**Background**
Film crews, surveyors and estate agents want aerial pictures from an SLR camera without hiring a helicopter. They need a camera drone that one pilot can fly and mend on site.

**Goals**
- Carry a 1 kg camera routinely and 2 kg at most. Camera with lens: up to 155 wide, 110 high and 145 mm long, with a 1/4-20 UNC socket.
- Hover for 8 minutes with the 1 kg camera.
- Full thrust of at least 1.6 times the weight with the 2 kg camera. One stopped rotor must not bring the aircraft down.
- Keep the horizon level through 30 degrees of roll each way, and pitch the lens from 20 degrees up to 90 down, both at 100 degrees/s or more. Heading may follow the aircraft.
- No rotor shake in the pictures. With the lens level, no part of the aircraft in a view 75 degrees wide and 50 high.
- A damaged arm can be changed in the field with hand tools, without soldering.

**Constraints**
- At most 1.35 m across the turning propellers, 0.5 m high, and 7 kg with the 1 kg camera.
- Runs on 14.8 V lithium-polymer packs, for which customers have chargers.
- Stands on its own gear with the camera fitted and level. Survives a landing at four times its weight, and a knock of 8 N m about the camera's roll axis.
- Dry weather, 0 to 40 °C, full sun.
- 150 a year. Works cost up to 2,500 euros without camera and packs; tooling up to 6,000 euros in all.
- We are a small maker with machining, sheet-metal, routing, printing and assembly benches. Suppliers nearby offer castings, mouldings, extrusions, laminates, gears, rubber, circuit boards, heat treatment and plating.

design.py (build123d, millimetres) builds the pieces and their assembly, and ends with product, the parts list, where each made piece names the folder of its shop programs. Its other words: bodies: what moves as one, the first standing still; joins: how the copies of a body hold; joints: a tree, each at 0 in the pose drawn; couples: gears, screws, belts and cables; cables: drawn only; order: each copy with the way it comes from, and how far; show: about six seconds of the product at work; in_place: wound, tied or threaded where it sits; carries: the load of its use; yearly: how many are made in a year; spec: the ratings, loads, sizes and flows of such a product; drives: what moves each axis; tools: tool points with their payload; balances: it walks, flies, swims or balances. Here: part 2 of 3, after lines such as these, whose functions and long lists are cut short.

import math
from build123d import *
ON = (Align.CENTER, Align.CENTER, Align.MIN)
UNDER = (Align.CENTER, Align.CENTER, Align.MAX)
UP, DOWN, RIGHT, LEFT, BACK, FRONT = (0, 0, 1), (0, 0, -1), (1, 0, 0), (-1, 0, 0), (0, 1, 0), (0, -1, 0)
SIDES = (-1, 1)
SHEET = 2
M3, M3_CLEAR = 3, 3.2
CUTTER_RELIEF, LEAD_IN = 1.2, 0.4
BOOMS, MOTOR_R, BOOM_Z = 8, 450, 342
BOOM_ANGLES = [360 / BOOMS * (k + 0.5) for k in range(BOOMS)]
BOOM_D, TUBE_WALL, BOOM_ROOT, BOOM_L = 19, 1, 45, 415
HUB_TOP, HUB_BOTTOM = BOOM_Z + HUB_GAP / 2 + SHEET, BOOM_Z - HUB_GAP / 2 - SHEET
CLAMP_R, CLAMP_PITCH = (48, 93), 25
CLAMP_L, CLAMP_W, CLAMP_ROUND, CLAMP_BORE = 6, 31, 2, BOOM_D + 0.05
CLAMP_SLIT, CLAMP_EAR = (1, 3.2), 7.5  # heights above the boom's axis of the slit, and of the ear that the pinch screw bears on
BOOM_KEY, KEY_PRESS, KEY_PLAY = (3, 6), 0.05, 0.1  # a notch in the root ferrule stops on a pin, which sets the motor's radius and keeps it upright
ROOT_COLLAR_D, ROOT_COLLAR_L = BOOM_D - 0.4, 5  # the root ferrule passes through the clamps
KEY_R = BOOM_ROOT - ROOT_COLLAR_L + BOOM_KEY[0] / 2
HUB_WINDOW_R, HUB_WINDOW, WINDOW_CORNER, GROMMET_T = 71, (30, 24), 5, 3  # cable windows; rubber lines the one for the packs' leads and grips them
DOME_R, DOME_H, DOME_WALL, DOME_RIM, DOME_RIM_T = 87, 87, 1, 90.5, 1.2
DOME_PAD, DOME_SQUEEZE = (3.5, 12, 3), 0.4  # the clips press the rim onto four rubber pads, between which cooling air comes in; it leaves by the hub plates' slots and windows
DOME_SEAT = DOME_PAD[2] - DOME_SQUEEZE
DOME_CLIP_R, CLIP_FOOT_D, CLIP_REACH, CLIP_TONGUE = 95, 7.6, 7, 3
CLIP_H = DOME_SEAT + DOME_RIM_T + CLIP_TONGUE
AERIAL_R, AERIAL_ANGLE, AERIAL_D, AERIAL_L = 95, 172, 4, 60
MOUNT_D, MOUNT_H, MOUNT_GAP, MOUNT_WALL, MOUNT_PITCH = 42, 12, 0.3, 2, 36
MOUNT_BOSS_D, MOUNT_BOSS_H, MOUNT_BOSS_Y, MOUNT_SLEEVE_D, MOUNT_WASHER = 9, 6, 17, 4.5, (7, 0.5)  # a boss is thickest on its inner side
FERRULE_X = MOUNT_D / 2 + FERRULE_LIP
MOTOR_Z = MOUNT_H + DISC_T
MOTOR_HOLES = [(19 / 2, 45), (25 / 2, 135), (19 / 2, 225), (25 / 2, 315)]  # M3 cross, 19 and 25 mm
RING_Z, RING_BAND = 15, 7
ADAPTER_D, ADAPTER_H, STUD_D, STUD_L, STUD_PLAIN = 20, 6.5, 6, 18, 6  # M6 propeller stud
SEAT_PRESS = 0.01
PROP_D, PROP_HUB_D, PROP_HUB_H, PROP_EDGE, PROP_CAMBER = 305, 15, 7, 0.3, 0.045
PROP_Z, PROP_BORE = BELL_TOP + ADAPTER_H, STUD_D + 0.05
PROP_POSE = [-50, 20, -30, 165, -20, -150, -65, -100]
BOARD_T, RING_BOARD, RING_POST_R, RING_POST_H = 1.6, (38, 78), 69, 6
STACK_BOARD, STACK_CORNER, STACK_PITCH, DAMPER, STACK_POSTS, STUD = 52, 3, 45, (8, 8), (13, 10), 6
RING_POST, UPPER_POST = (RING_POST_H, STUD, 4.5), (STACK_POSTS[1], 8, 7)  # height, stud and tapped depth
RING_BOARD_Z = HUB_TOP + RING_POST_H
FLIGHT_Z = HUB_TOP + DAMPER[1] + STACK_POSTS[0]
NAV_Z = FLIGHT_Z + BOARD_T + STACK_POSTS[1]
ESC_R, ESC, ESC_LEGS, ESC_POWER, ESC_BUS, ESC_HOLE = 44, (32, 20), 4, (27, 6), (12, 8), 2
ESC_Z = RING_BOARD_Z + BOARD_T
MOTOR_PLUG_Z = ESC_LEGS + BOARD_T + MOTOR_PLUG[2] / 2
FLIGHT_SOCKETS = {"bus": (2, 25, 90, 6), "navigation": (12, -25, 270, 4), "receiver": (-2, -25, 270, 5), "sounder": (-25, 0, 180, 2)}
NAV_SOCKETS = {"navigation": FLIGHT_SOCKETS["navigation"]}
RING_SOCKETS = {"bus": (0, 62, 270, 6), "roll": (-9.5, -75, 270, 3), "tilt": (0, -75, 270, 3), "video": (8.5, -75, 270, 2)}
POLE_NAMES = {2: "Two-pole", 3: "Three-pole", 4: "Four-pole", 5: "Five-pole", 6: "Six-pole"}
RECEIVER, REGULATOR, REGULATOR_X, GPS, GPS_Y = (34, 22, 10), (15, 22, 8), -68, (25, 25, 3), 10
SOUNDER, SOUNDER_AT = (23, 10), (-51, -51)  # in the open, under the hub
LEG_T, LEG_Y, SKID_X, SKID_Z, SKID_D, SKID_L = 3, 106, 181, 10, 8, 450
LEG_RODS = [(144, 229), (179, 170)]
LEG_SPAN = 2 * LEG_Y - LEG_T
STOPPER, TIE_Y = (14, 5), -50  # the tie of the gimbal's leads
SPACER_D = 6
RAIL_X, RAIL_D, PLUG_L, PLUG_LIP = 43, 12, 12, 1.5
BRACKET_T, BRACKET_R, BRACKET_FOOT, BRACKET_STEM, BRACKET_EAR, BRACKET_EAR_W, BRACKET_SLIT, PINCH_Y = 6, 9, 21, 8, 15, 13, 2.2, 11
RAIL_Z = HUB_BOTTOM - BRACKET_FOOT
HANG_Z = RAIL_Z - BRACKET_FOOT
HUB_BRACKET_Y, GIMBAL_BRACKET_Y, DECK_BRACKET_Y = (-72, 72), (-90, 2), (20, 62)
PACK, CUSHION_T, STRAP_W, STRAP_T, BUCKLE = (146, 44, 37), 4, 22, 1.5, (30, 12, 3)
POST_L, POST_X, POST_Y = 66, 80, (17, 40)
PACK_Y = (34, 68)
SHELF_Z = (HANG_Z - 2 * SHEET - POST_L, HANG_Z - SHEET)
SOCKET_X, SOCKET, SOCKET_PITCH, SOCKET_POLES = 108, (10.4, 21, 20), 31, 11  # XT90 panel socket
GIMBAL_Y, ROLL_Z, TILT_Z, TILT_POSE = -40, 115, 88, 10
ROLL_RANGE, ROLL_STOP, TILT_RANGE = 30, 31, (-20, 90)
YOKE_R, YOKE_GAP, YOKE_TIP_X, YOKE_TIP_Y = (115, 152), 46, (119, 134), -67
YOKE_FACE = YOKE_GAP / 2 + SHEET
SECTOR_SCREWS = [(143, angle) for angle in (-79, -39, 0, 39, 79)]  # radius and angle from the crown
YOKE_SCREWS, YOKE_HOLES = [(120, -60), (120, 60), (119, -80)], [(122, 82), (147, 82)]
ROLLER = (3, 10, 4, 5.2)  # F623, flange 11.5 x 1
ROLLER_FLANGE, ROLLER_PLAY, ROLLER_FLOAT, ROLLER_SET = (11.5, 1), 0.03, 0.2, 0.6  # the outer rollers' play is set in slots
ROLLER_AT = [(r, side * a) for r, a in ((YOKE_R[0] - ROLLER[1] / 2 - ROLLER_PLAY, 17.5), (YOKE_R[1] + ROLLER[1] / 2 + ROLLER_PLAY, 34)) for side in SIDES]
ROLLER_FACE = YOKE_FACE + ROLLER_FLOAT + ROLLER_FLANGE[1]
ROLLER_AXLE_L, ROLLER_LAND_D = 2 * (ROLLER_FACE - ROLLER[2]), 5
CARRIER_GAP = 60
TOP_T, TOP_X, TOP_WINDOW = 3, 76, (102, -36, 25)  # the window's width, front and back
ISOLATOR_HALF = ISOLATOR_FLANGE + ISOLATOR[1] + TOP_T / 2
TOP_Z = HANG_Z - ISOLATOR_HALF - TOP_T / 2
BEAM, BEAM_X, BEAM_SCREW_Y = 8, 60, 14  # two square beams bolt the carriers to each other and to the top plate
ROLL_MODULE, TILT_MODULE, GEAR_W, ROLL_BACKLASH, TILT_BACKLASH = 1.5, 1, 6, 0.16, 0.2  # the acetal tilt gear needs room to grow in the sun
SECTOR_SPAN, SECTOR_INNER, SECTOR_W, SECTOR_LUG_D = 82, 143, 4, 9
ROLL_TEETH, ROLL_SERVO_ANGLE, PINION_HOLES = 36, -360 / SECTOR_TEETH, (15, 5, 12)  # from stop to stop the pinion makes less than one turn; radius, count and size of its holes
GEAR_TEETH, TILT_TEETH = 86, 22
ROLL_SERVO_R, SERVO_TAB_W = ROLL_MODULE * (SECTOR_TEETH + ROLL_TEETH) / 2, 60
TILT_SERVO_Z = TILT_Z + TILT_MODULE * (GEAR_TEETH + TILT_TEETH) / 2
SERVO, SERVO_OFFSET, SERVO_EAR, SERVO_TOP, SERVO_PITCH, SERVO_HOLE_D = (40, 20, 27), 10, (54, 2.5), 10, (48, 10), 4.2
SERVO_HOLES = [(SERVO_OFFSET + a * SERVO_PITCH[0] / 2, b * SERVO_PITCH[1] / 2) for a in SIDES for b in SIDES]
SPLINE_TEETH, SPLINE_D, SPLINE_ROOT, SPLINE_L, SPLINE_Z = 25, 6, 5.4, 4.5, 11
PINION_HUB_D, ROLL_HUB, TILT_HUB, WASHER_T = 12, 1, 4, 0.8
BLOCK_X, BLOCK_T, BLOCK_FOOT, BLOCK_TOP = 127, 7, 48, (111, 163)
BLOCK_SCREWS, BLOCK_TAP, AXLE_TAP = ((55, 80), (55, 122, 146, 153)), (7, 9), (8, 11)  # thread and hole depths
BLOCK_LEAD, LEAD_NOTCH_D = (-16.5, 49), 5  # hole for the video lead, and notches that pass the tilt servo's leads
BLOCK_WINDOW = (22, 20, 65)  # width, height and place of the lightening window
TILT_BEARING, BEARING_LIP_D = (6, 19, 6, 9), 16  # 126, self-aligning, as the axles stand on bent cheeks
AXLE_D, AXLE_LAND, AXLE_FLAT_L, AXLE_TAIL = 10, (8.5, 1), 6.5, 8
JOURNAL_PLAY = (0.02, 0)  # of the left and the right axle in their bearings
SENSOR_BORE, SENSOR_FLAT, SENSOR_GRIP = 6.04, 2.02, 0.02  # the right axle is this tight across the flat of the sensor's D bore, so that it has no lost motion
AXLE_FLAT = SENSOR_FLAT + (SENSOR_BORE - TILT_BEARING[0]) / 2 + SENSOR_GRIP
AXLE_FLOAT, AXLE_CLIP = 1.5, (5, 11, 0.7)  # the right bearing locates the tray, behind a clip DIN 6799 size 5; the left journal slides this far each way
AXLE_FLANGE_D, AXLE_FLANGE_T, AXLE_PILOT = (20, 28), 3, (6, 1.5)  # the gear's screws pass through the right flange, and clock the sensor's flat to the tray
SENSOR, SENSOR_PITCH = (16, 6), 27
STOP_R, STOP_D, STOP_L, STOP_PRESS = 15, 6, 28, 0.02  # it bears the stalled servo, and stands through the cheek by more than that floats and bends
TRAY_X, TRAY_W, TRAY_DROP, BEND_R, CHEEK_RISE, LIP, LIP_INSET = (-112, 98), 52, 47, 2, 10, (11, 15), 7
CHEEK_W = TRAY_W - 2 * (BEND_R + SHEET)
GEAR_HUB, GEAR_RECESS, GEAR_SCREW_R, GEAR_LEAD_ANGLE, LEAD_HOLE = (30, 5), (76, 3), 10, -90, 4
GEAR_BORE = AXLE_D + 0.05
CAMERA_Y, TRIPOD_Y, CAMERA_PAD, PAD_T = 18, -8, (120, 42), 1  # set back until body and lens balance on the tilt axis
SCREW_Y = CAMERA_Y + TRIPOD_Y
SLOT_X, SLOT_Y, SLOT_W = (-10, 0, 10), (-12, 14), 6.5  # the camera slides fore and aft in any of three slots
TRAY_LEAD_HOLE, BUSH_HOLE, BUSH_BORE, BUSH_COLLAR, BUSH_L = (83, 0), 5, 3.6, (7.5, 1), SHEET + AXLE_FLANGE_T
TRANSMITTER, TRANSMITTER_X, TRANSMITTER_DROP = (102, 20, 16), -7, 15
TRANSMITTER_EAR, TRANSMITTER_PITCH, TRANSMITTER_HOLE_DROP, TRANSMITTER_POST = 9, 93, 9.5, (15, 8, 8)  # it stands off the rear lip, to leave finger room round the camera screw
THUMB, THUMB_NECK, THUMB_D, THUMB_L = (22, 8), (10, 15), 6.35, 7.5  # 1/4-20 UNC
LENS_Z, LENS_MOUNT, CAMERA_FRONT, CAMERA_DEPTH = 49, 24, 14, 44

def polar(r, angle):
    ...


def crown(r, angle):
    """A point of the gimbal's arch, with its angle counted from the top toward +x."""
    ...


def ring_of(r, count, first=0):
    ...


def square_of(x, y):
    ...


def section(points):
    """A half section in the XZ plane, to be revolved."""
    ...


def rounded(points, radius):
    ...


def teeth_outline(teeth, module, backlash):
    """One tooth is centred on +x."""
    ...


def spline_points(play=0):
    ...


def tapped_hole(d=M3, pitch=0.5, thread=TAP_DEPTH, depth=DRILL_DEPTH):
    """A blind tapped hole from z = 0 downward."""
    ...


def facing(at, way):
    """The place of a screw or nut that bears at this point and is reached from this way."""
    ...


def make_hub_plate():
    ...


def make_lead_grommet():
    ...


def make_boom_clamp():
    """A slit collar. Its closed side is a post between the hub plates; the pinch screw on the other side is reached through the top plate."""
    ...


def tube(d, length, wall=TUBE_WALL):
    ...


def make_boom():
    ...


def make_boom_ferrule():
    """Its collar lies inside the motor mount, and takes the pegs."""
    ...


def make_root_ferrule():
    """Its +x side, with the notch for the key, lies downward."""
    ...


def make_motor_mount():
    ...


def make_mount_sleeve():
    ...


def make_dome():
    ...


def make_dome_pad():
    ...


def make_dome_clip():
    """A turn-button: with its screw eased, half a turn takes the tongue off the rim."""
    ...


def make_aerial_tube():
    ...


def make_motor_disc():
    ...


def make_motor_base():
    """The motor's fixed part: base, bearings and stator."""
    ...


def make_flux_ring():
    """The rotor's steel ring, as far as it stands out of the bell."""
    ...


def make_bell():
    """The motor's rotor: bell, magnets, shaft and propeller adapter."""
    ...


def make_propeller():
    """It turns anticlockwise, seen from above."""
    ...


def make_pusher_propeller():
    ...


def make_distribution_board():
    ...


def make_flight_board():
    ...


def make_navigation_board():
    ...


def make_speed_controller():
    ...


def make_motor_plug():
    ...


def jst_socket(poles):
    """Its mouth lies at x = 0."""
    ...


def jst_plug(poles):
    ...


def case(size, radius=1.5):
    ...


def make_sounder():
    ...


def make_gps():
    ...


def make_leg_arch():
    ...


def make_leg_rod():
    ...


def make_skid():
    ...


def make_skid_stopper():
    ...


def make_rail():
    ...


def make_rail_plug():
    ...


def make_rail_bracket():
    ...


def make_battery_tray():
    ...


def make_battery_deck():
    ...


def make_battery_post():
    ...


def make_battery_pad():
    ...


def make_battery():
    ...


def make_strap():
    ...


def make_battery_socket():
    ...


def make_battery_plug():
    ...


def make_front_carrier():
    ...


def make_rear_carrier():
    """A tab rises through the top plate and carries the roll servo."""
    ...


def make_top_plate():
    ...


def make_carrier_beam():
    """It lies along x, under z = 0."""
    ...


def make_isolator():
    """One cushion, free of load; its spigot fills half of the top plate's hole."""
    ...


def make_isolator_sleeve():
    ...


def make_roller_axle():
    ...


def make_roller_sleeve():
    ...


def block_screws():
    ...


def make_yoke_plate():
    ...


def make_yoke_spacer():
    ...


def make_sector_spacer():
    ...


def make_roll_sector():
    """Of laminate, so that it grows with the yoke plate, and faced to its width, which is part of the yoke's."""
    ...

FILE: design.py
def pinion(teeth, module, backlash, hub):
    """A stock servo gear, splined for the servo's output."""
    with BuildPart() as wheel:
        extrude(teeth_outline(teeth, module, backlash), GEAR_W)
        Cylinder(PINION_HUB_D / 2, hub, align=UNDER)
        with BuildSketch():
            Polygon(*spline_points(0.02), align=None)
        extrude(amount=GEAR_W + hub, both=True, mode=Mode.SUBTRACT)
    return wheel.part


def make_roll_pinion():
    with BuildPart() as wheel:
        add(pinion(ROLL_TEETH, ROLL_MODULE, ROLL_BACKLASH, ROLL_HUB))
        with PolarLocations(*PINION_HOLES[:2]):
            Hole(PINION_HOLES[2] / 2)
    return wheel.part


def make_tilt_pinion():
    return pinion(TILT_TEETH, TILT_MODULE, TILT_BACKLASH, TILT_HUB)


def make_tilt_gear():
    with BuildPart() as gear:
        extrude(teeth_outline(GEAR_TEETH, TILT_MODULE, TILT_BACKLASH), GEAR_W)
        Cylinder(GEAR_HUB[0] / 2, GEAR_HUB[1], align=UNDER)
        with Locations((0, 0, GEAR_W)):
            Cylinder(GEAR_RECESS[0] / 2, GEAR_RECESS[1], align=UNDER, mode=Mode.SUBTRACT)
        Hole(GEAR_BORE / 2)
        with PolarLocations(GEAR_SCREW_R, 3, GEAR_LEAD_ANGLE + 180):
            Hole(M3 / 2)
        with Locations(polar(GEAR_SCREW_R, GEAR_LEAD_ANGLE)):
            Hole(LEAD_HOLE / 2)
    return gear.part


def end_block(side):
    """It lies with the tilt axis at its origin, y up, and its left face at z = 0. The bearing goes in from the right, against a lip;
    the axle's shoulder shuts the left one in, the sensor's case the right one."""
    index = SIDES.index(side)
    low, high = BLOCK_FOOT - TILT_Z, BLOCK_TOP[index] - TILT_Z
    with BuildPart() as block:
        with BuildSketch() as outline:
            with Locations((0, (low + high) / 2)):
                Rectangle(YOKE_GAP, high - low)
            with Locations((0, BLOCK_WINDOW[2] - TILT_Z)):
                RectangleRounded(*BLOCK_WINDOW[:2], 4, mode=Mode.SUBTRACT)
            if side > 0:
                with Locations((0, TILT_SERVO_Z - TILT_Z - SERVO_OFFSET)):
                    RectangleRounded(SERVO[1] + 1, SERVO[0] + 1, 2.2, mode=Mode.SUBTRACT)
                    SlotCenterToCenter(SERVO[0] + 1, LEAD_NOTCH_D, rotation=90, mode=Mode.SUBTRACT)
                fillet([v for v in outline.vertices() if abs(abs(v.X) - LEAD_NOTCH_D / 2) < 0.01], 1)
                with Locations(*[(y, TILT_SERVO_Z - TILT_Z - x) for x, y in SERVO_HOLES], *[(s * SENSOR_PITCH / 2, 0) for s in SIDES]):
                    Circle(M3 / 2, mode=Mode.SUBTRACT)
                with Locations(BLOCK_LEAD):
                    Circle(BUSH_HOLE / 2, mode=Mode.SUBTRACT)
            else:
                with Locations((0, STOP_R)):
                    Circle((STOP_D - STOP_PRESS) / 2, mode=Mode.SUBTRACT)
        extrude(amount=BLOCK_T)
        with Locations((0, 0, BLOCK_T)):
            CounterBoreHole(BEARING_LIP_D / 2, (TILT_BEARING[1] - SEAT_PRESS) / 2, TILT_BEARING[2])
        chamfer(block.edges(Select.LAST).filter_by(GeomType.CIRCLE).sort_by(Axis.Z)[-1], LEAD_IN)
        with Locations(*[facing((s * YOKE_GAP / 2, z - TILT_Z, BLOCK_T / 2), (s, 0, 0)) for s in SIDES for z in BLOCK_SCREWS[index]]):
            add(tapped_hole(M3, 0.5, *BLOCK_TAP), mode=Mode.SUBTRACT)
    return block.part


def make_left_block():
    return end_block(-1)


def make_right_block():
    return end_block(1)


def axle_profile(side):
    """Radius and height from the cheek outward."""
    index = SIDES.index(side)
    face = BLOCK_X - abs(TRAY_X[index])
    shoulder, end = (face + BLOCK_T - TILT_BEARING[2], face + BLOCK_T + AXLE_TAIL) if side > 0 else (face - AXLE_FLOAT, face + TILT_BEARING[2] + AXLE_FLOAT)
    flange, body, land, journal, step = AXLE_FLANGE_D[index] / 2, AXLE_D / 2, AXLE_LAND[0] / 2, (TILT_BEARING[0] - JOURNAL_PLAY[index]) / 2, shoulder - AXLE_LAND[1]
    return [(flange, 0), (flange, AXLE_FLANGE_T), (body, AXLE_FLANGE_T), (body, step - LEAD_IN), (body - LEAD_IN, step), (land, step), (land, shoulder),
            (journal, shoulder), (journal, end - 0.4), (journal - 0.4, end)]


def axle(side):
    profile, (pilot_d, pilot) = axle_profile(side), AXLE_PILOT
    end = profile[-1][1]
    with BuildPart() as stub:
        revolve(section([(0, -pilot), (pilot_d / 2 - 0.3, -pilot), (pilot_d / 2, 0.3 - pilot), (pilot_d / 2, 0), *profile, (0, end)]), Axis.Z)
        with Locations(facing((0, 0, -pilot), DOWN)):
            add(tapped_hole(4, 0.7, *AXLE_TAP), mode=Mode.SUBTRACT)
        if side > 0:
            with Locations((0, 0, end - AXLE_TAIL)):
                add(tube(AXLE_D, AXLE_CLIP[2] + 0.05, (AXLE_D - AXLE_CLIP[0]) / 2), mode=Mode.SUBTRACT)
            with Locations((0, AXLE_FLAT, end)):
                Box(AXLE_D, AXLE_D, AXLE_FLAT_L, align=(Align.CENTER, Align.MIN, Align.MAX), mode=Mode.SUBTRACT)
            with PolarLocations(GEAR_SCREW_R, 3, GEAR_LEAD_ANGLE + 180):
                Hole(M3_CLEAR / 2)
            with Locations(polar(GEAR_SCREW_R, GEAR_LEAD_ANGLE)):
                Hole(BUSH_HOLE / 2)
    return stub.part


def make_left_axle():
    return axle(-1)


def make_right_axle():
    return axle(1)


def cheek_openings(side):
    """The holes of a cheek, about the tilt axis: x toward the back, y up."""
    with BuildSketch() as openings:
        Circle(AXLE_PILOT[0] / 2 + 0.1)
        if side > 0:
            with PolarLocations(GEAR_SCREW_R, 3, GEAR_LEAD_ANGLE + 180):
                Circle(M3_CLEAR / 2)
            with Locations(polar(GEAR_SCREW_R, GEAR_LEAD_ANGLE)):
                Circle(BUSH_HOLE / 2)
        else:
            with BuildLine(mode=Mode.PRIVATE) as sweep_of_pin:
                CenterArc((0, 0), STOP_R, 90 - TILT_RANGE[1], TILT_RANGE[1] - TILT_RANGE[0])
            SlotArc(sweep_of_pin.edge(), STOP_D + 1)
    return openings.sketch


def cheek_outline(foot):
    with BuildSketch() as cheek:
        with Locations((0, CHEEK_RISE)):
            Circle(CHEEK_W / 2)
            Rectangle(CHEEK_W, CHEEK_RISE - foot, align=(Align.CENTER, Align.MAX))
    return cheek.sketch


def camera_slots(width):
    with BuildSketch() as slots:
        with Locations(*[(x, sum(SLOT_Y) / 2) for x in SLOT_X]):
            SlotCenterToCenter(SLOT_Y[1] - SLOT_Y[0], width, rotation=90)
    return slots.sketch


def transmitter_holes():
    """In the rear lip: x, and the depth under the tray's top."""
    return [(TRANSMITTER_X + side * TRANSMITTER_PITCH / 2, TRANSMITTER_HOLE_DROP) for side in SIDES]


def tray_openings():
    with BuildSketch() as openings:
        add(camera_slots(SLOT_W))
        with Locations(TRAY_LEAD_HOLE):
            Circle(BUSH_HOLE / 2)
    return openings.sketch


def lip_points():
    """The lower edge of a lip: x, and its depth under the tray's top."""
    left, right = TRAY_X[0] + LIP_INSET, TRAY_X[1] - LIP_INSET
    return [(left, LIP[0]), (left + 50, LIP[1]), (right - 50, LIP[1]), (right, LIP[0])]


def make_camera_tray():
    """The tilt axis is its x axis."""
    top, outer, flat = -TRAY_DROP, BEND_R + SHEET, CHEEK_W / 2
    lip = lip_points()
    with BuildPart() as tray:
        with BuildSketch(Plane.XZ):
            with Locations((sum(TRAY_X) / 2, top - SHEET)):
                RectangleRounded(TRAY_X[1] - TRAY_X[0], 200, outer, align=(Align.CENTER, Align.MIN))
            with Locations((sum(TRAY_X) / 2, top)):
                RectangleRounded(TRAY_X[1] - TRAY_X[0] - 2 * SHEET, 200, BEND_R, align=(Align.CENTER, Align.MIN), mode=Mode.SUBTRACT)
        extrude(amount=flat, both=True)
        extrude(Plane.YZ * cheek_outline(top - SHEET), 2 * BLOCK_X, both=True, mode=Mode.INTERSECT)
        with BuildPart():
            with BuildSketch(Plane.YZ):
                with Locations((0, top)):
                    RectangleRounded(TRAY_W, 50, outer, align=(Align.CENTER, Align.MAX))
                with Locations((0, top - SHEET)):
                    RectangleRounded(TRAY_W - 2 * SHEET, 50, BEND_R, align=(Align.CENTER, Align.MAX), mode=Mode.SUBTRACT)
            extrude(amount=BLOCK_X, both=True)
            with BuildSketch(Plane.XZ):
                Polygon((lip[0][0], top), *[(x, top - depth) for x, depth in lip], (lip[-1][0], top), align=None)
            extrude(amount=TRAY_W, both=True, mode=Mode.INTERSECT)
        extrude(Plane.XY.offset(top) * tray_openings(), -SHEET, mode=Mode.SUBTRACT)
        with Locations(*[facing((x, TRAY_W / 2, top - depth), BACK) for x, depth in transmitter_holes()]):
            Cylinder(M3_CLEAR / 2, 3 * SHEET, mode=Mode.SUBTRACT)
        for side, x in zip(SIDES, TRAY_X):
            extrude(Plane.YZ.offset(x) * cheek_openings(side), SHEET, both=True, mode=Mode.SUBTRACT)
    return tray.part


def make_camera_pad():
    with BuildPart() as pad:
        with BuildSketch():
            RectangleRounded(*CAMERA_PAD, 4)
            add(camera_slots(SLOT_W + 1), mode=Mode.SUBTRACT)
        extrude(amount=PAD_T)
    return pad.part


# ---------------------------------------------------------------- bought units

def make_servo():
    """Its output is the z axis, and the underside of its ears lies at z = 0."""
    with BuildPart() as servo:
        with BuildSketch(Plane.XY.offset(-SERVO[2])):
            with Locations((SERVO_OFFSET, 0)):
                RectangleRounded(SERVO[0], SERVO[1], 2)
        extrude(amount=SERVO[2] + SERVO_TOP)
        with BuildSketch():
            with Locations((SERVO_OFFSET, 0)):
                RectangleRounded(SERVO_EAR[0], SERVO[1] - 1, 2)
            with Locations(*SERVO_HOLES):
                Circle(SERVO_HOLE_D / 2, mode=Mode.SUBTRACT)
        extrude(amount=SERVO_EAR[1])
        with Locations((0, 0, SERVO_TOP)):
            Cylinder(4.05, 8, align=UNDER, mode=Mode.SUBTRACT)
    return servo.part


def make_servo_output():
    with BuildPart() as output:
        with Locations((0, 0, SPLINE_Z)):
            Cylinder(4, SPLINE_Z - SERVO_TOP + 7.95, align=UNDER)
        with BuildSketch(Plane.XY.offset(SPLINE_Z)):
            Polygon(*spline_points(), align=None)
        extrude(amount=SPLINE_L)
        with Locations((0, 0, SPLINE_Z + SPLINE_L)):
            Hole(M3 / 2, 9)
    return output.part


def make_tilt_sensor():
    """Its case shuts the right bearing's outer ring in."""
    with BuildPart() as sensor:
        with BuildSketch():
            SlotCenterToCenter(SENSOR_PITCH, 7)
            with Locations(*[(side * SENSOR_PITCH / 2, 0) for side in SIDES]):
                Circle(M3_CLEAR / 2, mode=Mode.SUBTRACT)
        extrude(amount=2)
        with Locations((0, 4)):
            add(case((SENSOR[0], SENSOR[0] + 8, SENSOR[1] + 1), 4))
        Hole(4.55)
        Cylinder(AXLE_CLIP[1] / 2 + 1, AXLE_CLIP[2] + 0.5, align=ON, mode=Mode.SUBTRACT)
        with Locations((0, 0, 2.5)):
            Cylinder(6, 2, align=ON, mode=Mode.SUBTRACT)
    return sensor.part


def make_sensor_rotor():
    with BuildPart() as rotor:
        with Locations((0, 0, 1.6)):
            Cylinder(4.5, SENSOR[1] - 1, align=ON)
        with Locations((0, 0, 2.55)):
            Cylinder(5.9, 1.9, align=ON)
        with BuildSketch():
            Circle(SENSOR_BORE / 2)
            with Locations((0, SENSOR_FLAT)):
                Rectangle(AXLE_D, AXLE_D, align=(Align.CENTER, Align.MIN), mode=Mode.SUBTRACT)
        extrude(amount=2 * SENSOR[1], mode=Mode.SUBTRACT)
    return rotor.part


def make_camera_body():
    """It stands on z = 0, with its lens over the y axis."""
    with BuildPart() as body:
        with BuildSketch(Plane.XZ.offset(CAMERA_FRONT)):
            add(rounded([(-92, 0), (63, 0), (63, 78), (36, 87), (-62, 86), (-92, 76)], 9))
        extrude(amount=-CAMERA_DEPTH)
        fillet(body.edges().group_by(Axis.Y)[0] + body.edges().group_by(Axis.Y)[-1], 5)
        with BuildPart() as grip:
            with BuildSketch():
                with Locations((-72, -15)):
                    RectangleRounded(38, 56, 17)
            extrude(amount=80)
            fillet(grip.edges().group_by(Axis.Z)[-1], 13)
            fillet(grip.edges().group_by(Axis.Z)[0], 3)
            with Locations((-72, -46, 57)):
                Cylinder(5, 50, rotation=(0, 90, 0), mode=Mode.SUBTRACT)
        with BuildSketch(Plane.XY.offset(76)):
            with Locations((0, 4)):
                RectangleRounded(74, 50, 10)
        with BuildSketch(Plane.XY.offset(98)):
            with Locations((0, 3)):
                RectangleRounded(52, 48, 10)
        with BuildSketch(Plane.XY.offset(107)):
            with Locations((0, 5)):
                RectangleRounded(30, 34, 8)
        loft()
        with BuildSketch(Plane.XZ.offset(CAMERA_FRONT - 2)):
            with Locations((0, LENS_Z - 1)):
                RectangleRounded(88, 92, 36)
        extrude(amount=LENS_MOUNT - CAMERA_FRONT + 2, taper=8)
        with Locations((0, 10, 106)):
            Box(20, 18, 4, align=ON)
        with Locations((48, 8, 80)):
            Cylinder(10, 11, align=ON)
        with Locations(Location((-72, -31, 74), (30, 0, 0))):
            Cylinder(5, 5.5, align=ON)
        with Locations((0, CAMERA_DEPTH - CAMERA_FRONT - 2, 88)):
            Box(34, 12, 20)
        with Locations((8, CAMERA_DEPTH - CAMERA_FRONT, 38)):
            Box(68, 1.5, 50, mode=Mode.SUBTRACT)
        with Locations((-52, CAMERA_DEPTH - CAMERA_FRONT, 34)):
            Cylinder(14, 4, rotation=(90, 0, 0))
        with BuildSketch():
            with Locations((0, TRIPOD_Y)):
                RectangleRounded(50, 2 * (LENS_MOUNT + TRIPOD_Y - 2), 6)
        extrude(amount=10)
        with Locations((0, TRIPOD_Y)):
            Cylinder(THUMB_D / 2, 6, align=ON, mode=Mode.SUBTRACT)
    return body.part


def make_lens():
    """Barrel, zoom and focus rings and hood, from the mount forward."""
    with BuildPart() as lens:
        revolve(section([(0, 0), (35, 0), (35, 5), (40, 8), (40, 14), (41.5, 15), (41.5, 33), (40, 34), (40, 39), (42, 40), (42, 52), (40, 53), (40, 58), (43, 59), (43, 64),
                         (49.5, 86), (48, 86), (40, 66), (32, 64), (31, 66), (29, 66), (26, 60), (26, 56), (0, 56)]), Axis.Z)
    return lens.part


def make_lens_glass():
    with BuildPart() as glass:
        with BuildSketch(Plane.XZ):
            with BuildLine():
                Polyline((0, 63), (0, 56), (26, 56), (26, 58))
                RadiusArc((26, 58), (0, 63), -70)
            make_face()
        revolve(axis=Axis.Z)
    return glass.part


def make_camera_screw():
    with BuildPart() as screw:
        Cylinder(THUMB_D / 2, THUMB_L, align=UNDER)
        Cylinder(THUMB_NECK[0] / 2, THUMB_NECK[1], align=ON)
        with BuildSketch(Plane.XY.offset(THUMB_NECK[1])):
            Circle(THUMB[0] / 2)
            with PolarLocations(THUMB[0] / 2 + 0.5, 12):
                Circle(1.5, mode=Mode.SUBTRACT)
        extrude(amount=THUMB[1])
        with BuildSketch(Plane.XY.offset(THUMB_NECK[1] + THUMB[1])):
            RegularPolygon(2, 6, major_radius=False)
        extrude(amount=-4, mode=Mode.SUBTRACT)
    return screw.part


def make_video_transmitter():
    """Its flange lies on z = 0, and its y points down."""
    length, height, thickness = TRANSMITTER
    with BuildPart() as transmitter:
        with BuildSketch():
            RectangleRounded(length, height, 1.5)
            with Locations(*[(side * TRANSMITTER_PITCH / 2, TRANSMITTER_HOLE_DROP - TRANSMITTER_DROP) for side in SIDES]):
                Circle(M3_CLEAR / 2, mode=Mode.SUBTRACT)
        extrude(amount=SHEET)
        add(case((length - 2 * TRANSMITTER_EAR, height, thickness)))
    return transmitter.part


# ---------------------------------------------------------------- standard parts

def screw(head, d, length, key, crown_z):
    with BuildPart() as bolt:
        revolve(section([(0, -length), (d / 2 - 0.3, -length), (d / 2, 0.3 - length), *head, (0, crown_z)]), Axis.Z)
        with BuildSketch(Plane.XY.offset(crown_z)):
            RegularPolygon(key / 2, 6, major_radius=False)
        extrude(amount=-0.35 * d, mode=Mode.SUBTRACT)
    return bolt.part


def button_screw(d, length):
    """ISO 7380"""
    r, h = 0.95 * d, 0.55 * d
    return screw([(d / 2, 0), (r, 0), (r, 0.15 * h), (0.8 * r, 0.65 * h), (0.48 * r, h)], d, length, 0.65 * d, h)


def cap_screw(d, length):
    """ISO 4762"""
    r = d - 0.25
    return screw([(d / 2, 0), (r, 0), (r, 0.9 * d), (r - 0.25, d)], d, length, 0.8 * d, d)


def countersunk_screw(d, length):
    """ISO 10642"""
    return screw([(d / 2, -0.62 * d), (1.12 * d, 0)], d, length, 0.65 * d, 0)


def nut(d, flats, height, collar=0):
    with BuildPart() as part:
        with BuildSketch():
            RegularPolygon(flats / 2, 6, major_radius=False)
        extrude(amount=height)
        if collar:
            Cylinder(flats / 2 - 0.15, height + collar, align=ON)
        Hole(d / 2)
    return part.part


def standoff(height, stud, depth):
    """A hexagon standoff M3, with a tapped hole on top and perhaps a stud under it."""
    with BuildPart() as post:
        with BuildSketch():
            RegularPolygon(2.75, 6, major_radius=False)
        extrude(amount=height)
        if stud:
            Cylinder(M3 / 2, stud, align=UNDER)
        with Locations((0, 0, height)):
            Hole(M3 / 2, depth)
    return post.part


def dowel(d, length):
    """ISO 2338"""
    with BuildPart() as pin:
        Cylinder(d / 2, length, align=ON)
        chamfer(pin.edges().filter_by(GeomType.CIRCLE), 0.3)
    return pin.part


def make_board_damper():
    with BuildPart() as damper:
        Cylinder(DAMPER[0] / 2, DAMPER[1], align=ON)
        with Locations((0, 0, DAMPER[1] / 2)):
            Cylinder(M3 / 2, DAMPER[1] + 2 * STUD)
    return damper.part


def make_cable_tie():
    """Round a leg rod and the leads that lie along it."""
    with BuildPart() as tie:
        with BuildSketch():
            with Locations((-2, 0)):
                SlotCenterToCenter(4, SPACER_D + 2)
                SlotCenterToCenter(4, SPACER_D, mode=Mode.SUBTRACT)
        extrude(amount=1.25, both=True)
        with Locations((-2, SPACER_D / 2 + 2)):
            Box(4, 3, 4)
    return tie.part


def inner_ring(size):
    bore, _, width, land = size
    return tube(land, width, (land - bore) / 2)


def outer_ring(size, flange=None):
    _, outside, width, land = size
    with BuildPart() as ring:
        Cylinder(outside / 2, width, align=ON)
        if flange:
            Cylinder(flange[0] / 2, flange[1], align=ON)
        Hole(land / 2 + 0.05)
        with Locations(facing((0, 0, 0), DOWN), facing((0, 0, width), UP)):
            Cylinder(outside / 2 - 0.8, 0.3, align=UNDER, mode=Mode.SUBTRACT)
    return ring.part


def cable_bush(length):
    with BuildPart() as bush:
        Cylinder(BUSH_COLLAR[0] / 2, BUSH_COLLAR[1], align=ON)
        Cylinder(BUSH_HOLE / 2 + 0.1, length, align=UNDER)
        Hole(BUSH_BORE / 2)
    return bush.part

def e_clip(groove, outside, thickness):
    """DIN 6799, open toward +x."""
    throat, mouth, reach = 0.42 * groove, 0.31 * outside, outside / 2 + 0.5
    with BuildPart() as clip:
        with BuildSketch():
            Circle(outside / 2)
            Circle(groove / 2, mode=Mode.SUBTRACT)
            Polygon((0, -throat), (0.47 * groove, -throat), (reach, -mouth), (reach, mouth), (0.47 * groove, throat), (0, throat), align=None, mode=Mode.SUBTRACT)
        extrude(amount=thickness)
    return clip.part


# ---------------------------------------------------------------- places

FLIP, UPRIGHT = Rot(180, 0, 0), Rot(90, 0, 0)
BOOM_AT = [Pos(0, 0, BOOM_Z) * Rot(0, 0, angle) for angle in BOOM_ANGLES]
TIP_AT = [boom * Pos(MOTOR_R, 0, 0) for boom in BOOM_AT]
MOTOR_AT = [tip * Pos(0, 0, MOTOR_Z) for tip in TIP_AT]
ROTOR_AT = [motor * Rot(0, 0, pose - angle) for motor, pose, angle in zip(MOTOR_AT, PROP_POSE, BOOM_ANGLES)]
CLAMP_AT = [boom * Pos(r, 0, 0) for boom in BOOM_AT for r in CLAMP_R]
POST_AT, PINCH_AT = ([at * Pos(0, side * CLAMP_PITCH / 2) for at in CLAMP_AT] for side in SIDES)
MOUNT_SCREW_AT = [at * Pos(0, side * MOUNT_PITCH / 2, -MOUNT_H) for at in TIP_AT for side in SIDES]
ESC_AT = [Rot(0, 0, angle) * Pos(ESC_R, 0, ESC_Z) for angle in BOOM_ANGLES]
STACK_AT = [Pos(*at) for at in square_of(STACK_PITCH / 2, STACK_PITCH / 2)]
RING_POST_AT = [Pos(*at) for at in ring_of(RING_POST_R, 4, 45)]
DOME_CLIP_AT = [Rot(0, 0, 45 + 90 * k) * Pos(DOME_CLIP_R, 0, HUB_TOP) for k in range(4)]
SOCKETS = [(board, z + BOARD_T, *at) for board, z, sockets in (("Distribution board-1", RING_BOARD_Z, RING_SOCKETS), ("Flight board-1", FLIGHT_Z, FLIGHT_SOCKETS), ("Navigation board-1", NAV_Z, NAV_SOCKETS))
           for at in sockets.values()]
SOCKET_AT = {poles: [(board, Pos(x, y, z) * Rot(0, 0, angle)) for board, z, x, y, angle, n in SOCKETS if n == poles] for poles in POLE_NAMES}
BRACKETS = [(side, y, foot) for rows, foot in ((HUB_BRACKET_Y, 1), (GIMBAL_BRACKET_Y, -1), (DECK_BRACKET_Y, -1)) for y in rows for side in SIDES]
BRACKET_AT = [Plane((side * RAIL_X, y, RAIL_Z), (side, 0, 0), (0, -side * foot, 0)).location * Pos(0, 0, -BRACKET_T / 2) for side, y, foot in BRACKETS]
ISOLATOR_AT = [Pos(side * RAIL_X, y, HANG_Z - ISOLATOR_HALF) * turn for turn in (Rot(), FLIP) for y in GIMBAL_BRACKET_Y for side in SIDES]
LEG_TIES = [(side * x, z) for x, z in [(RAIL_X, RAIL_Z)] + LEG_RODS for side in SIDES]
POSTS = [(side * POST_X, y) for side in SIDES for y in POST_Y]
SHELF_AT = [Pos(0, y, z) for y, z in zip(PACK_Y, SHELF_Z)]
ARCH = Pos(0, GIMBAL_Y, ROLL_Z) * UPRIGHT  # the gimbal's middle plane: z looks forward
ROLLER_PLACES = [ARCH * Pos(*crown(*at)) * turn for turn in (Rot(), FLIP) for at in ROLLER_AT]
ROLLER_SEAT = Pos(0, 0, ROLLER_FACE) * FLIP
BEAM_AT = [Pos(side * BEAM_X, GIMBAL_Y, TOP_Z) * Rot(0, 0, 90) for side in SIDES]
YOKE_TIES = [crown(*at) for at in YOKE_SCREWS] + block_screws()
SECTOR_TIES = [crown(*at) for at in SECTOR_SCREWS]
BLOCK_AT = [Plane((x, GIMBAL_Y, TILT_Z), BACK, RIGHT).location for x in (-BLOCK_X - BLOCK_T, BLOCK_X)]
TRAY = Pos(0, GIMBAL_Y, TILT_Z) * Rot(TILT_POSE, 0, 0)
CHEEK_AT = [TRAY * Plane((x, 0, 0), (0, side, 0), (side, 0, 0)).location for side, x in zip(SIDES, TRAY_X)]
CAMERA = TRAY * Pos(0, CAMERA_Y, PAD_T - TRAY_DROP)
LENS = CAMERA * Pos(0, -LENS_MOUNT, LENS_Z) * UPRIGHT
TRANSMITTER_POST_AT = [TRAY * Plane((x, TRAY_W / 2, -TRAY_DROP - depth), RIGHT, BACK).location for x, depth in transmitter_holes()]
TRANSMITTER_AT = TRAY * Plane((TRANSMITTER_X, TRAY_W / 2 + TRANSMITTER_POST[0], -TRAY_DROP - TRANSMITTER_DROP), RIGHT, BACK).location
ROLL_SERVO = ARCH * Pos(*crown(ROLL_SERVO_R, ROLL_SERVO_ANGLE), -CARRIER_GAP / 2 - SHEET - SERVO_EAR[1])
ROLL_OUTPUT = ROLL_SERVO * Rot(0, 0, 180 / ROLL_TEETH - ROLL_SERVO_ANGLE)
TILT_SERVO = Plane((BLOCK_X, GIMBAL_Y, TILT_SERVO_Z), DOWN, LEFT).location
MESH_OFFSET = (90 - TILT_POSE) % (360 / GEAR_TEETH)
TILT_OUTPUT = TILT_SERVO * Rot(0, 0, 180 / TILT_TEETH - MESH_OFFSET * GEAR_TEETH / TILT_TEETH)
OUTPUTS = [(ROLL_OUTPUT, ROLL_HUB), (TILT_OUTPUT, TILT_HUB)]

if __name__ == "__main__":
    clamp, boom, mount, disc, base = make_boom_clamp(), make_boom(), make_motor_mount(), make_motor_disc(), make_motor_base()
    flux_ring, bell, propeller, pusher = make_flux_ring(), make_bell(), make_propeller(), make_pusher_propeller()
    boom_key, grommet, ferrule, mount_sleeve, dome_pad = dowel(*BOOM_KEY), make_lead_grommet(), make_boom_ferrule(), make_mount_sleeve(), make_dome_pad()
    hub_plate, root_ferrule, dome_clip, esc, motor_plug = make_hub_plate(), make_root_ferrule(), make_dome_clip(), make_speed_controller(), make_motor_plug()
    leg_arch, leg_rod, skid, stopper, rail, rail_plug, bracket = make_leg_arch(), make_leg_rod(), make_skid(), make_skid_stopper(), make_rail(), make_rail_plug(), make_rail_bracket()
    post, pad, battery, strap, socket, plug = make_battery_post(), make_battery_pad(), make_battery(), make_strap(), make_battery_socket(), make_battery_plug()
    yoke_plate, yoke_spacer, sector_spacer, roller_axle, sleeve = make_yoke_plate(), make_yoke_spacer(), make_sector_spacer(), make_roller_axle(), make_roller_sleeve()
    servo, output, bush = make_servo(), make_servo_output(), cable_bush(BUSH_L)
    tilt_inner, tilt_outer = inner_ring(TILT_BEARING), outer_ring(TILT_BEARING)
    roller_inner, roller_outer = inner_ring(ROLLER), outer_ring(ROLLER, ROLLER_FLANGE)
    button = {length: button_screw(M3, length) for length in (5, 6, 8, 10, 12, 16, 20)}
    hub_screw, clamp_screw, mount_screw, motor_screw, axle_screw = cap_screw(M3, 8), cap_screw(M3, 12), cap_screw(M3, 30), countersunk_screw(M3, 10), button_screw(4, 8)
    locknut, prop_nut, washer, prop_washer = nut(M3, 5.5, 2.4, 1.6), nut(STUD_D, 10, 5.2, 1.8), tube(9, WASHER_T, 2.9), tube(12, 1.6, 2.8)
    mount_washer, axle_washer = tube(*MOUNT_WASHER, (MOUNT_WASHER[0] - M3_CLEAR) / 2), tube(9, WASHER_T, 2.35)
    ring_post, damper, transmitter_post = standoff(*RING_POST), make_board_damper(), standoff(*TRANSMITTER_POST)
    isolator, isolator_sleeve, beam = make_isolator(), make_isolator_sleeve(), make_carrier_beam()
    lower_post, upper_post = standoff(STACK_POSTS[0], 0, STACK_POSTS[0]), standoff(*UPPER_POST)
    jst = {poles: (jst_socket(poles), jst_plug(poles)) for poles in SOCKET_AT}

    assembly = Compound(children=[
        Pos(0, 0, HUB_BOTTOM) * hub_plate,  # Hub plate-1
        Pos(0, 0, HUB_TOP - SHEET) * hub_plate,  # Hub plate-2
        *[at * Plane.YZ.offset(-CLAMP_L / 2).location * clamp for at in CLAMP_AT],  # Boom clamp
        *[at * Pos(0, 0, CLAMP_EAR) * clamp_screw for at in PINCH_AT],  # Clamp screw
        *[at * turn * Pos(0, 0, HUB_TOP - BOOM_Z) * hub_screw for turn, places in ((FLIP, POST_AT + PINCH_AT), (Rot(), POST_AT)) for at in places],  # Hub screw
        *[at * Pos(KEY_R, 0, HUB_BOTTOM - BOOM_Z) * boom_key for at in BOOM_AT],  # Boom key
        *[Pos(HUB_WINDOW_R, 0, z + (SHEET - GROMMET_T) / 2) * grommet for z in (HUB_BOTTOM, HUB_TOP - SHEET)],  # Lead grommet
        *[at * Pos(BOOM_ROOT, 0, 0) * Rot(0, 90, 0) * boom for at in BOOM_AT],  # Boom
        *[at * Pos(BOOM_ROOT - ROOT_COLLAR_L, 0, 0) * Rot(0, 90, 0) * root_ferrule for at in BOOM_AT],  # Root ferrule
        *[at * Pos(FERRULE_X, 0, 0) * Rot(0, -90, 0) * ferrule for at in TIP_AT],  # Boom ferrule
        *[at * turn * Pos(0, 0, -MOUNT_H) * mount for turn in (Rot(), FLIP) for at in TIP_AT],  # Motor mount
        *[at * mount_sleeve for at in MOUNT_SCREW_AT],  # Mount sleeve
        *[at * FLIP * mount_washer for at in MOUNT_SCREW_AT],  # Mount washer
        *[at * FLIP * Pos(0, 0, MOUNT_WASHER[1]) * mount_screw for at in MOUNT_SCREW_AT],  # Mount screw
        *[at * Pos(0, 0, MOUNT_H) * disc for at in TIP_AT],  # Motor disc
        *[at * Pos(*polar(*hole), MOUNT_H) * FLIP * motor_screw for at in TIP_AT for hole in MOTOR_HOLES],  # Motor screw
        *[at * base for at in MOTOR_AT],  # Motor base
        *[at * bell for at in ROTOR_AT],  # Bell
        *[at * Pos(0, 0, RING_Z) * flux_ring for at in ROTOR_AT],  # Flux ring
        *[at * Pos(0, 0, PROP_Z) * propeller for at in ROTOR_AT[::2]],  # Propeller
        *[at * Pos(0, 0, PROP_Z) * pusher for at in ROTOR_AT[1::2]],  # Pusher propeller
        *[at * Pos(0, 0, PROP_Z + PROP_HUB_H) * prop_washer for at in ROTOR_AT],  # Prop washer
        *[at * Pos(0, 0, PROP_Z + PROP_HUB_H + 1.6) * prop_nut for at in ROTOR_AT],  # Prop nut

        *[at * Pos(0, 0, HUB_TOP) * ring_post for at in RING_POST_AT],  # Board standoff
        *[at * Pos(0, 0, HUB_TOP) * damper for at in STACK_AT],  # Board damper
        *[at * Pos(0, 0, HUB_TOP - SHEET) * FLIP * locknut for at in RING_POST_AT + STACK_AT],  # Board nut
        Pos(0, 0, RING_BOARD_Z) * make_distribution_board(),  # Distribution board-1
        *[at * esc for at in ESC_AT],  # Speed controller
        *[at * Pos(0, 0, MOTOR_PLUG_Z) * motor_plug for at in ESC_AT],  # Motor plug
        Pos(REGULATOR_X, 0, ESC_Z) * case(REGULATOR),  # Servo regulator-1
        Pos(0, 0, HUB_TOP) * case(RECEIVER),  # Receiver-1
        *[at * Pos(0, 0, HUB_TOP + DAMPER[1]) * lower_post for at in STACK_AT],  # Lower standoff
        Pos(0, 0, FLIGHT_Z) * make_flight_board(),  # Flight board-1
        *[at * Pos(0, 0, FLIGHT_Z + BOARD_T) * upper_post for at in STACK_AT],  # Upper standoff
        Pos(0, 0, NAV_Z) * make_navigation_board(),  # Navigation board-1
        Pos(0, GPS_Y, NAV_Z + BOARD_T) * make_gps(),  # GPS module-1
        *[at * Pos(0, 0, ESC_Z) * button[5] for at in RING_POST_AT],  # Board screw
        *[at * Pos(0, 0, NAV_Z + BOARD_T) * button[8] for at in STACK_AT],  # Stack screw
        *[at * jst[2][0] for _, at in SOCKET_AT[2]],  # Two-pole socket
        *[at * jst[2][1] for _, at in SOCKET_AT[2]],  # Two-pole plug
        *[at * jst[3][0] for _, at in SOCKET_AT[3]],  # Three-pole socket
        *[at * jst[3][1] for _, at in SOCKET_AT[3]],  # Three-pole plug
        *[at * jst[4][0] for _, at in SOCKET_AT[4]],  # Four-pole socket
        *[at * jst[4][1] for _, at in SOCKET_AT[4]],  # Four-pole plug
        *[at * jst[5][0] for _, at in SOCKET_AT[5]],  # Five-pole socket
        *[at * jst[5][1] for _, at in SOCKET_AT[5]],  # Five-pole plug
        *[at * jst[6][0] for _, at in SOCKET_AT[6]],  # Six-pole socket
        *[at * jst[6][1] for _, at in SOCKET_AT[6]],  # Six-pole plug
        Pos(*SOUNDER_AT, HUB_BOTTOM) * FLIP * make_sounder(),  # Sounder-1
        Pos(*polar(AERIAL_R, AERIAL_ANGLE), HUB_BOTTOM - 1) * make_aerial_tube(),  # Aerial tube-1
        *[at * Pos(DOME_RIM - DOME_PAD[0] / 2 - DOME_CLIP_R, 0, 0) * dome_pad for at in DOME_CLIP_AT],  # Dome pad
        Pos(0, 0, HUB_TOP + DOME_SEAT) * make_dome(),  # Dome-1
        *[at * dome_clip for at in DOME_CLIP_AT],  # Dome clip
        *[at * Pos(0, 0, CLIP_H) * button[16] for at in DOME_CLIP_AT],  # Clip screw
        *[at * Pos(0, 0, -SHEET) * FLIP * locknut for at in DOME_CLIP_AT],  # Clip nut

        *[Pos(side * RAIL_X, LEG_SPAN / 2 - PLUG_LIP, RAIL_Z) * UPRIGHT * rail for side in SIDES],  # Rail
        *[facing((side * RAIL_X, end * LEG_SPAN / 2, RAIL_Z), (0, -end, 0)) * rail_plug for side in SIDES for end in SIDES],  # Rail plug
        *[at * bracket for at in BRACKET_AT],  # Rail bracket
        *[at * facing((BRACKET_EAR_W / 2, -PINCH_Y, BRACKET_T / 2), RIGHT) * button[12] for at in BRACKET_AT],  # Pinch screw
        *[at * facing((0, BRACKET_FOOT + SHEET, BRACKET_T / 2), BACK) * button[8] for at in BRACKET_AT[:4] + BRACKET_AT[8:]],  # Foot screw
        *[Pos(0, end * LEG_Y + LEG_T / 2, 0) * UPRIGHT * leg_arch for end in SIDES],  # Leg arch
        *[Pos(x, LEG_SPAN / 2, z) * UPRIGHT * leg_rod for x, z in LEG_TIES[2:]],  # Leg rod
        *[facing((x, end * (LEG_Y + LEG_T / 2), z), (0, end, 0)) * button[10] for end in SIDES for x, z in LEG_TIES],  # Leg screw
        Pos(LEG_RODS[1][0], TIE_Y, LEG_RODS[1][1]) * UPRIGHT * make_cable_tie(),  # Cable tie-1
        *[Pos(side * SKID_X, SKID_L / 2, SKID_Z) * UPRIGHT * skid for side in SIDES],  # Skid
        *[facing((side * SKID_X, end * (LEG_Y + way * LEG_T / 2), SKID_Z), (0, end * way, 0)) * stopper for way in SIDES for end in SIDES for side in SIDES],  # Skid stopper

        Pos(0, 0, SHELF_Z[1]) * make_battery_deck(),  # Battery deck-1
        Pos(0, 0, SHELF_Z[0]) * make_battery_tray(),  # Battery tray-1
        *[Pos(*at, SHELF_Z[0] + SHEET) * post for at in POSTS],  # Battery post
        *[facing((*at, z), way) * button[8] for z, way in ((HANG_Z, UP), (SHELF_Z[0], DOWN)) for at in POSTS],  # Post screw
        *[at * FLIP * pad for at in SHELF_AT],  # Battery pad
        *[at * Pos(0, 0, -CUSHION_T) * battery for at in SHELF_AT],  # Battery
        *[at * strap for at in SHELF_AT],  # Battery strap
        *[at * Pos(SOCKET_X, 0, SHEET) * socket for at in SHELF_AT],  # Battery socket
        *[at * Pos(SOCKET_X, side * SOCKET_PITCH / 2, 0) * FLIP * button[6] for at in SHELF_AT for side in SIDES],  # Socket screw
        *[at * Pos(SOCKET_X, 0, SHEET - SOCKET[2] / 2) * plug for at in SHELF_AT],  # Battery plug

        *[at * Pos(0, 0, TOP_T / 2) * isolator for at in ISOLATOR_AT],  # Isolator
        *[at * Pos(0, 0, ISOLATOR_HALF) * FLIP * isolator_sleeve for at in ISOLATOR_AT],  # Isolator sleeve
        *[at * Pos(0, 0, ISOLATOR_HALF) * button[20] for at in ISOLATOR_AT[4:]],  # Isolator screw
        Pos(0, GIMBAL_Y, TOP_Z) * make_top_plate(),  # Top plate-1
        *[at * beam for at in BEAM_AT],  # Carrier beam
        *[at * Pos(side * BEAM_SCREW_Y, 0, TOP_T) * button[10] for at in BEAM_AT for side in SIDES],  # Top screw
        *[at * facing((side * (CARRIER_GAP / 2 + SHEET), 0, -BEAM / 2), (side, 0, 0)) * button[8] for side in SIDES for at in BEAM_AT],  # Beam screw
        ARCH * Pos(0, 0, CARRIER_GAP / 2) * make_front_carrier(),  # Front carrier-1
        ARCH * Pos(0, 0, -CARRIER_GAP / 2 - SHEET) * make_rear_carrier(),  # Rear carrier-1
        *[at * Pos(0, 0, -ROLLER_AXLE_L / 2) * roller_axle for at in ROLLER_PLACES[:4]],  # Roller axle
        *[at * ROLLER_SEAT * roller_inner for at in ROLLER_PLACES],  # Roller inner
        *[at * ROLLER_SEAT * roller_outer for at in ROLLER_PLACES],  # Roller outer
        *[at * Pos(0, 0, ROLLER_FACE) * sleeve for at in ROLLER_PLACES],  # Roller sleeve
        *[at * Pos(0, 0, CARRIER_GAP / 2 + SHEET) * button[16] for at in ROLLER_PLACES],  # Roller screw
        ROLL_SERVO * servo,  # Roll servo-1
        ROLL_OUTPUT * output,  # Roll servo output-1
        *[ROLL_SERVO * Pos(*hole) * FLIP * button[10] for hole in SERVO_HOLES],  # Roll servo screw
        *[ROLL_SERVO * Pos(*hole, SERVO_EAR[1] + SHEET) * locknut for hole in SERVO_HOLES],  # Roll servo nut
        ROLL_OUTPUT * Pos(0, 0, SPLINE_Z + ROLL_HUB) * make_roll_pinion(),  # Roll pinion-1
        *[at * Pos(0, 0, SPLINE_Z + hub + GEAR_W) * washer for at, hub in OUTPUTS],  # Pinion washer
        ROLL_OUTPUT * Pos(0, 0, SPLINE_Z + ROLL_HUB + GEAR_W + WASHER_T) * button[10],  # Roll pinion screw-1

        *[ARCH * Pos(0, 0, z) * yoke_plate for z in (YOKE_GAP / 2, -YOKE_FACE)],  # Yoke plate
        ARCH * Pos(0, 0, -YOKE_GAP / 2) * make_roll_sector(),  # Roll sector-1
        *[ARCH * Pos(*at, SECTOR_W - YOKE_GAP / 2) * sector_spacer for at in SECTOR_TIES[:-1]],  # Sector spacer
        ARCH * Pos(*SECTOR_TIES[-1], SECTOR_W - YOKE_GAP / 2) * locknut,  # Sector nut-1
        *[ARCH * Pos(*at) * FLIP * Pos(0, 0, YOKE_FACE) * button[12] for at in SECTOR_TIES],  # Sector screw
        *[ARCH * Pos(*at, -YOKE_GAP / 2) * yoke_spacer for at in YOKE_TIES[:len(YOKE_SCREWS)]],  # Yoke spacer
        *[ARCH * Pos(*at) * turn * Pos(0, 0, YOKE_FACE) * button[8] for turn, ties in ((FLIP, YOKE_TIES), (Rot(), YOKE_TIES + SECTOR_TIES[:-1])) for at in ties],  # Yoke screw
        BLOCK_AT[0] * make_left_block(),  # Left block-1
        BLOCK_AT[1] * make_right_block(),  # Right block-1
        BLOCK_AT[0] * Pos(0, STOP_R) * dowel(STOP_D, STOP_L),  # Stop pin-1
        *[at * Pos(0, 0, BLOCK_T - TILT_BEARING[2]) * tilt_outer for at in BLOCK_AT],  # Tilt bearing outer
        *[at * Pos(0, 0, BLOCK_T - TILT_BEARING[2]) * tilt_inner for at in BLOCK_AT],  # Tilt bearing inner
        BLOCK_AT[1] * Pos(*BLOCK_LEAD, BLOCK_T) * cable_bush(BLOCK_T),  # Block bush-1
        TILT_SERVO * servo,  # Tilt servo-1
        TILT_OUTPUT * output,  # Tilt servo output-1
        *[TILT_SERVO * Pos(*hole, SERVO_EAR[1]) * button[8] for hole in SERVO_HOLES],  # Tilt servo screw
        TILT_OUTPUT * Pos(0, 0, SPLINE_Z + TILT_HUB) * make_tilt_pinion(),  # Tilt pinion-1
        TILT_OUTPUT * Pos(0, 0, SPLINE_Z + TILT_HUB + GEAR_W + WASHER_T) * button[12],  # Tilt pinion screw-1
        BLOCK_AT[1] * Pos(0, 0, BLOCK_T) * make_tilt_sensor(),  # Tilt sensor-1
        *[BLOCK_AT[1] * Pos(side * SENSOR_PITCH / 2, 0, BLOCK_T + 2) * button[8] for side in SIDES],  # Sensor screw
        CHEEK_AT[1] * Pos(0, 0, BLOCK_X + BLOCK_T - TRAY_X[1]) * make_sensor_rotor(),  # Sensor rotor-1
        CHEEK_AT[1] * Pos(0, 0, BLOCK_X + BLOCK_T - TRAY_X[1]) * e_clip(*AXLE_CLIP),  # Axle clip-1

        TRAY * make_camera_tray(),  # Camera tray-1
        CHEEK_AT[0] * make_left_axle(),  # Left axle-1
        CHEEK_AT[1] * make_right_axle(),  # Right axle-1
        *[at * Pos(0, 0, -SHEET) * FLIP * axle_washer for at in CHEEK_AT],  # Axle washer
        *[at * Pos(0, 0, -SHEET - WASHER_T) * FLIP * axle_screw for at in CHEEK_AT],  # Axle screw
        CHEEK_AT[1] * Pos(0, 0, AXLE_FLANGE_T + GEAR_HUB[1]) * make_tilt_gear(),  # Tilt gear-1
        *[CHEEK_AT[1] * Pos(*at, -SHEET) * FLIP * button[12] for at in ring_of(GEAR_SCREW_R, 3, GEAR_LEAD_ANGLE + 180)],  # Gear screw
        *[at * bush for at in (CHEEK_AT[1] * Pos(*polar(GEAR_SCREW_R, GEAR_LEAD_ANGLE), -SHEET) * FLIP, TRAY * Pos(*TRAY_LEAD_HOLE, -TRAY_DROP))],  # Cable bush
        TRAY * Pos(0, 0, -TRAY_DROP) * make_camera_pad(),  # Camera pad-1
        *[at * transmitter_post for at in TRANSMITTER_POST_AT],  # Transmitter standoff
        *[at * Pos(0, 0, -SHEET) * FLIP * locknut for at in TRANSMITTER_POST_AT],  # Transmitter nut
        TRANSMITTER_AT * make_video_transmitter(),  # Video transmitter-1
        *[at * Pos(0, 0, TRANSMITTER_POST[0] + SHEET) * button[8] for at in TRANSMITTER_POST_AT],  # Transmitter screw
        TRAY * Pos(0, SCREW_Y, -TRAY_DROP - SHEET) * FLIP * make_camera_screw(),  # Camera screw-1
        CAMERA * make_camera_body(),  # Camera body-1
        LENS * make_lens(),  # Lens-1
        LENS * make_lens_glass(),  # Lens glass-1
    ])


# ---------------------------------------------------------------- product

def some(name, count, first=1):
    return [f"{name}-{first + k}" for k in range(count)]


def of_motor(k, name, count=1):
    return some(name, count, k * count + 1)


def point(place, *at):
    return [round(v, 3) for v in (place * Pos(*at)).position]


def way_of(place, way):
    return [round(v, 4) for v in (place * Pos(*way)).position - place.position]


def put(copies, way=None, travel=30):
    copies = [copies] if isinstance(copies, str) else copies
    return {"put": copies, "from": list(way), "travel": travel} if way else {"put": copies}


def made(name, material, finish, **more):
    return {name: {"folder": name.lower().replace(" ", "_"), "material": material, "finish": finish, **more}}


def bought(name, what, finish="stainless steel", **more):
    return {name: {"bought": what, "finish": finish, **more}}


def carbon_tube(name, d, length):
    grams = CARBON_DENSITY * math.pi * (d - TUBE_WALL) * TUBE_WALL * length / 1000
    return bought(name, f"roll-wrapped carbon-epoxy tube {d} x {TUBE_WALL}, {length:g} long, 3K weave, lacquered, 60 GPa or more", CARBON, material="carbon-epoxy", grams=round(grams, 1))


def thread(male, start, end, d=M3, pitch=0.5):
    return {"male": male, "d": d, "pitch": pitch, "from": list(start), "to": list(end)}


def standoff_threads(height, stud, depth):
    return [thread(True, (0, 0, 0), (0, 0, -stud)), thread(False, (0, 0, height), (0, 0, height - depth))]


def propeller_name(k):
    return f"{'Pusher propeller' if k % 2 else 'Propeller'}-{k // 2 + 1}"


def rotor_copies(k):
    return [f"{name}-{k + 1}" for name in ("Bell", "Flux ring", "Prop washer", "Prop nut")] + [propeller_name(k)]


def arm_joins(k):
    n = k + 1
    return [*[[clamp, f"Boom-{n}", "clamp"] for clamp in (f"Motor mount-{n}", *of_motor(k, "Boom clamp", 2))],
            [f"Boom ferrule-{n}", f"Boom-{n}", "glue"], [f"Root ferrule-{n}", f"Boom-{n}", "glue"], [f"Boom key-{n}", "Hub plate-1", "press"],
            [f"Speed controller-{n}", "Distribution board-1", "solder"], [f"Motor plug-{n}", f"Speed controller-{n}", "press"]]


def motor_steps(k):
    n = k + 1
    return {"group": f"motor {n}", "steps": [put([f"Motor base-{n}", f"Bell-{n}", f"Flux ring-{n}"]), put(f"Motor disc-{n}", DOWN, 15), put(of_motor(k, "Motor screw", 4), DOWN, 15)]}


def arm_steps(k):
    """An arm is finished on the bench, with its plug threaded through the boom, and slides into the hub up to its key."""
    n, outward = k + 1, way_of(BOOM_AT[k], RIGHT)
    return [{"group": f"arm {n}", "steps": [
        put(f"Boom-{n}"), put(f"Root ferrule-{n}", way_of(BOOM_AT[k], LEFT)), put(f"Boom ferrule-{n}", outward),
        put(f"Motor mount-{n + BOOMS}", UP), put(f"Motor mount-{n}", DOWN), motor_steps(k), put(f"@motor {n}", UP),
        put(of_motor(k, "Mount sleeve", 2), DOWN), put(of_motor(k, "Mount washer", 2), DOWN), put(of_motor(k, "Mount screw", 2), DOWN, 40)]}, put(f"@arm {n}", outward, 70)]


def socket_steps(board):
    return [put(f"{name} socket-{k + 1}", UP, 15) for poles, name in POLE_NAMES.items() for k, (on, _) in enumerate(SOCKET_AT[poles]) if on == board]


def plug_steps(board):
    return [{"put": [f"{name} plug-{k + 1}"], "path": [way_of(at, (6, 0, 0)), [0, 0, 40]]} for poles, name in POLE_NAMES.items() for k, (on, at) in enumerate(SOCKET_AT[poles]) if on == board]


def pinch_steps(first):
    return [put([f"Pinch screw-{first + i + k}" for k in (0, 2)], (side, 0, 0), 20) for i, side in enumerate(SIDES)]


def cable(d, finish, *stops):
    """Each stop: body, place, point and heading in that place."""
    return {"d": d, "finish": f"{finish} rubber", "through": [[body, point(place, *at), way_of(place, way)] for body, place, at, way in stops]}


def lead(d, colours, across, *stops, twist=0):
    """Cores that lie side by side along a way; the row starts out along across, turns with the way, and twists about it by so many degrees."""
    headings, sides = [Vector(way_of(place, way)).normalized() for _, place, _, way in stops], [Vector(across)]
    for old, new in zip(headings, headings[1:]):
        sides.append(sides[-1] - (old + new) * sides[-1].dot(new) / (1 + old.dot(new)))
    sides = [side.rotate(Axis((0, 0, 0), heading), twist * k / (len(stops) - 1)) for k, (side, heading) in enumerate(zip(sides, headings))]
    return [cable(d, colour, *[(body, Pos(side * d * (k - (len(colours) - 1) / 2)) * place, at, way) for side, (body, place, at, way) in zip(sides, stops)]) for k, colour in enumerate(colours)]


def fixed(*stops, place=Pos(), body="frame"):
    return [(body, place, at, way) for at, way in stops]
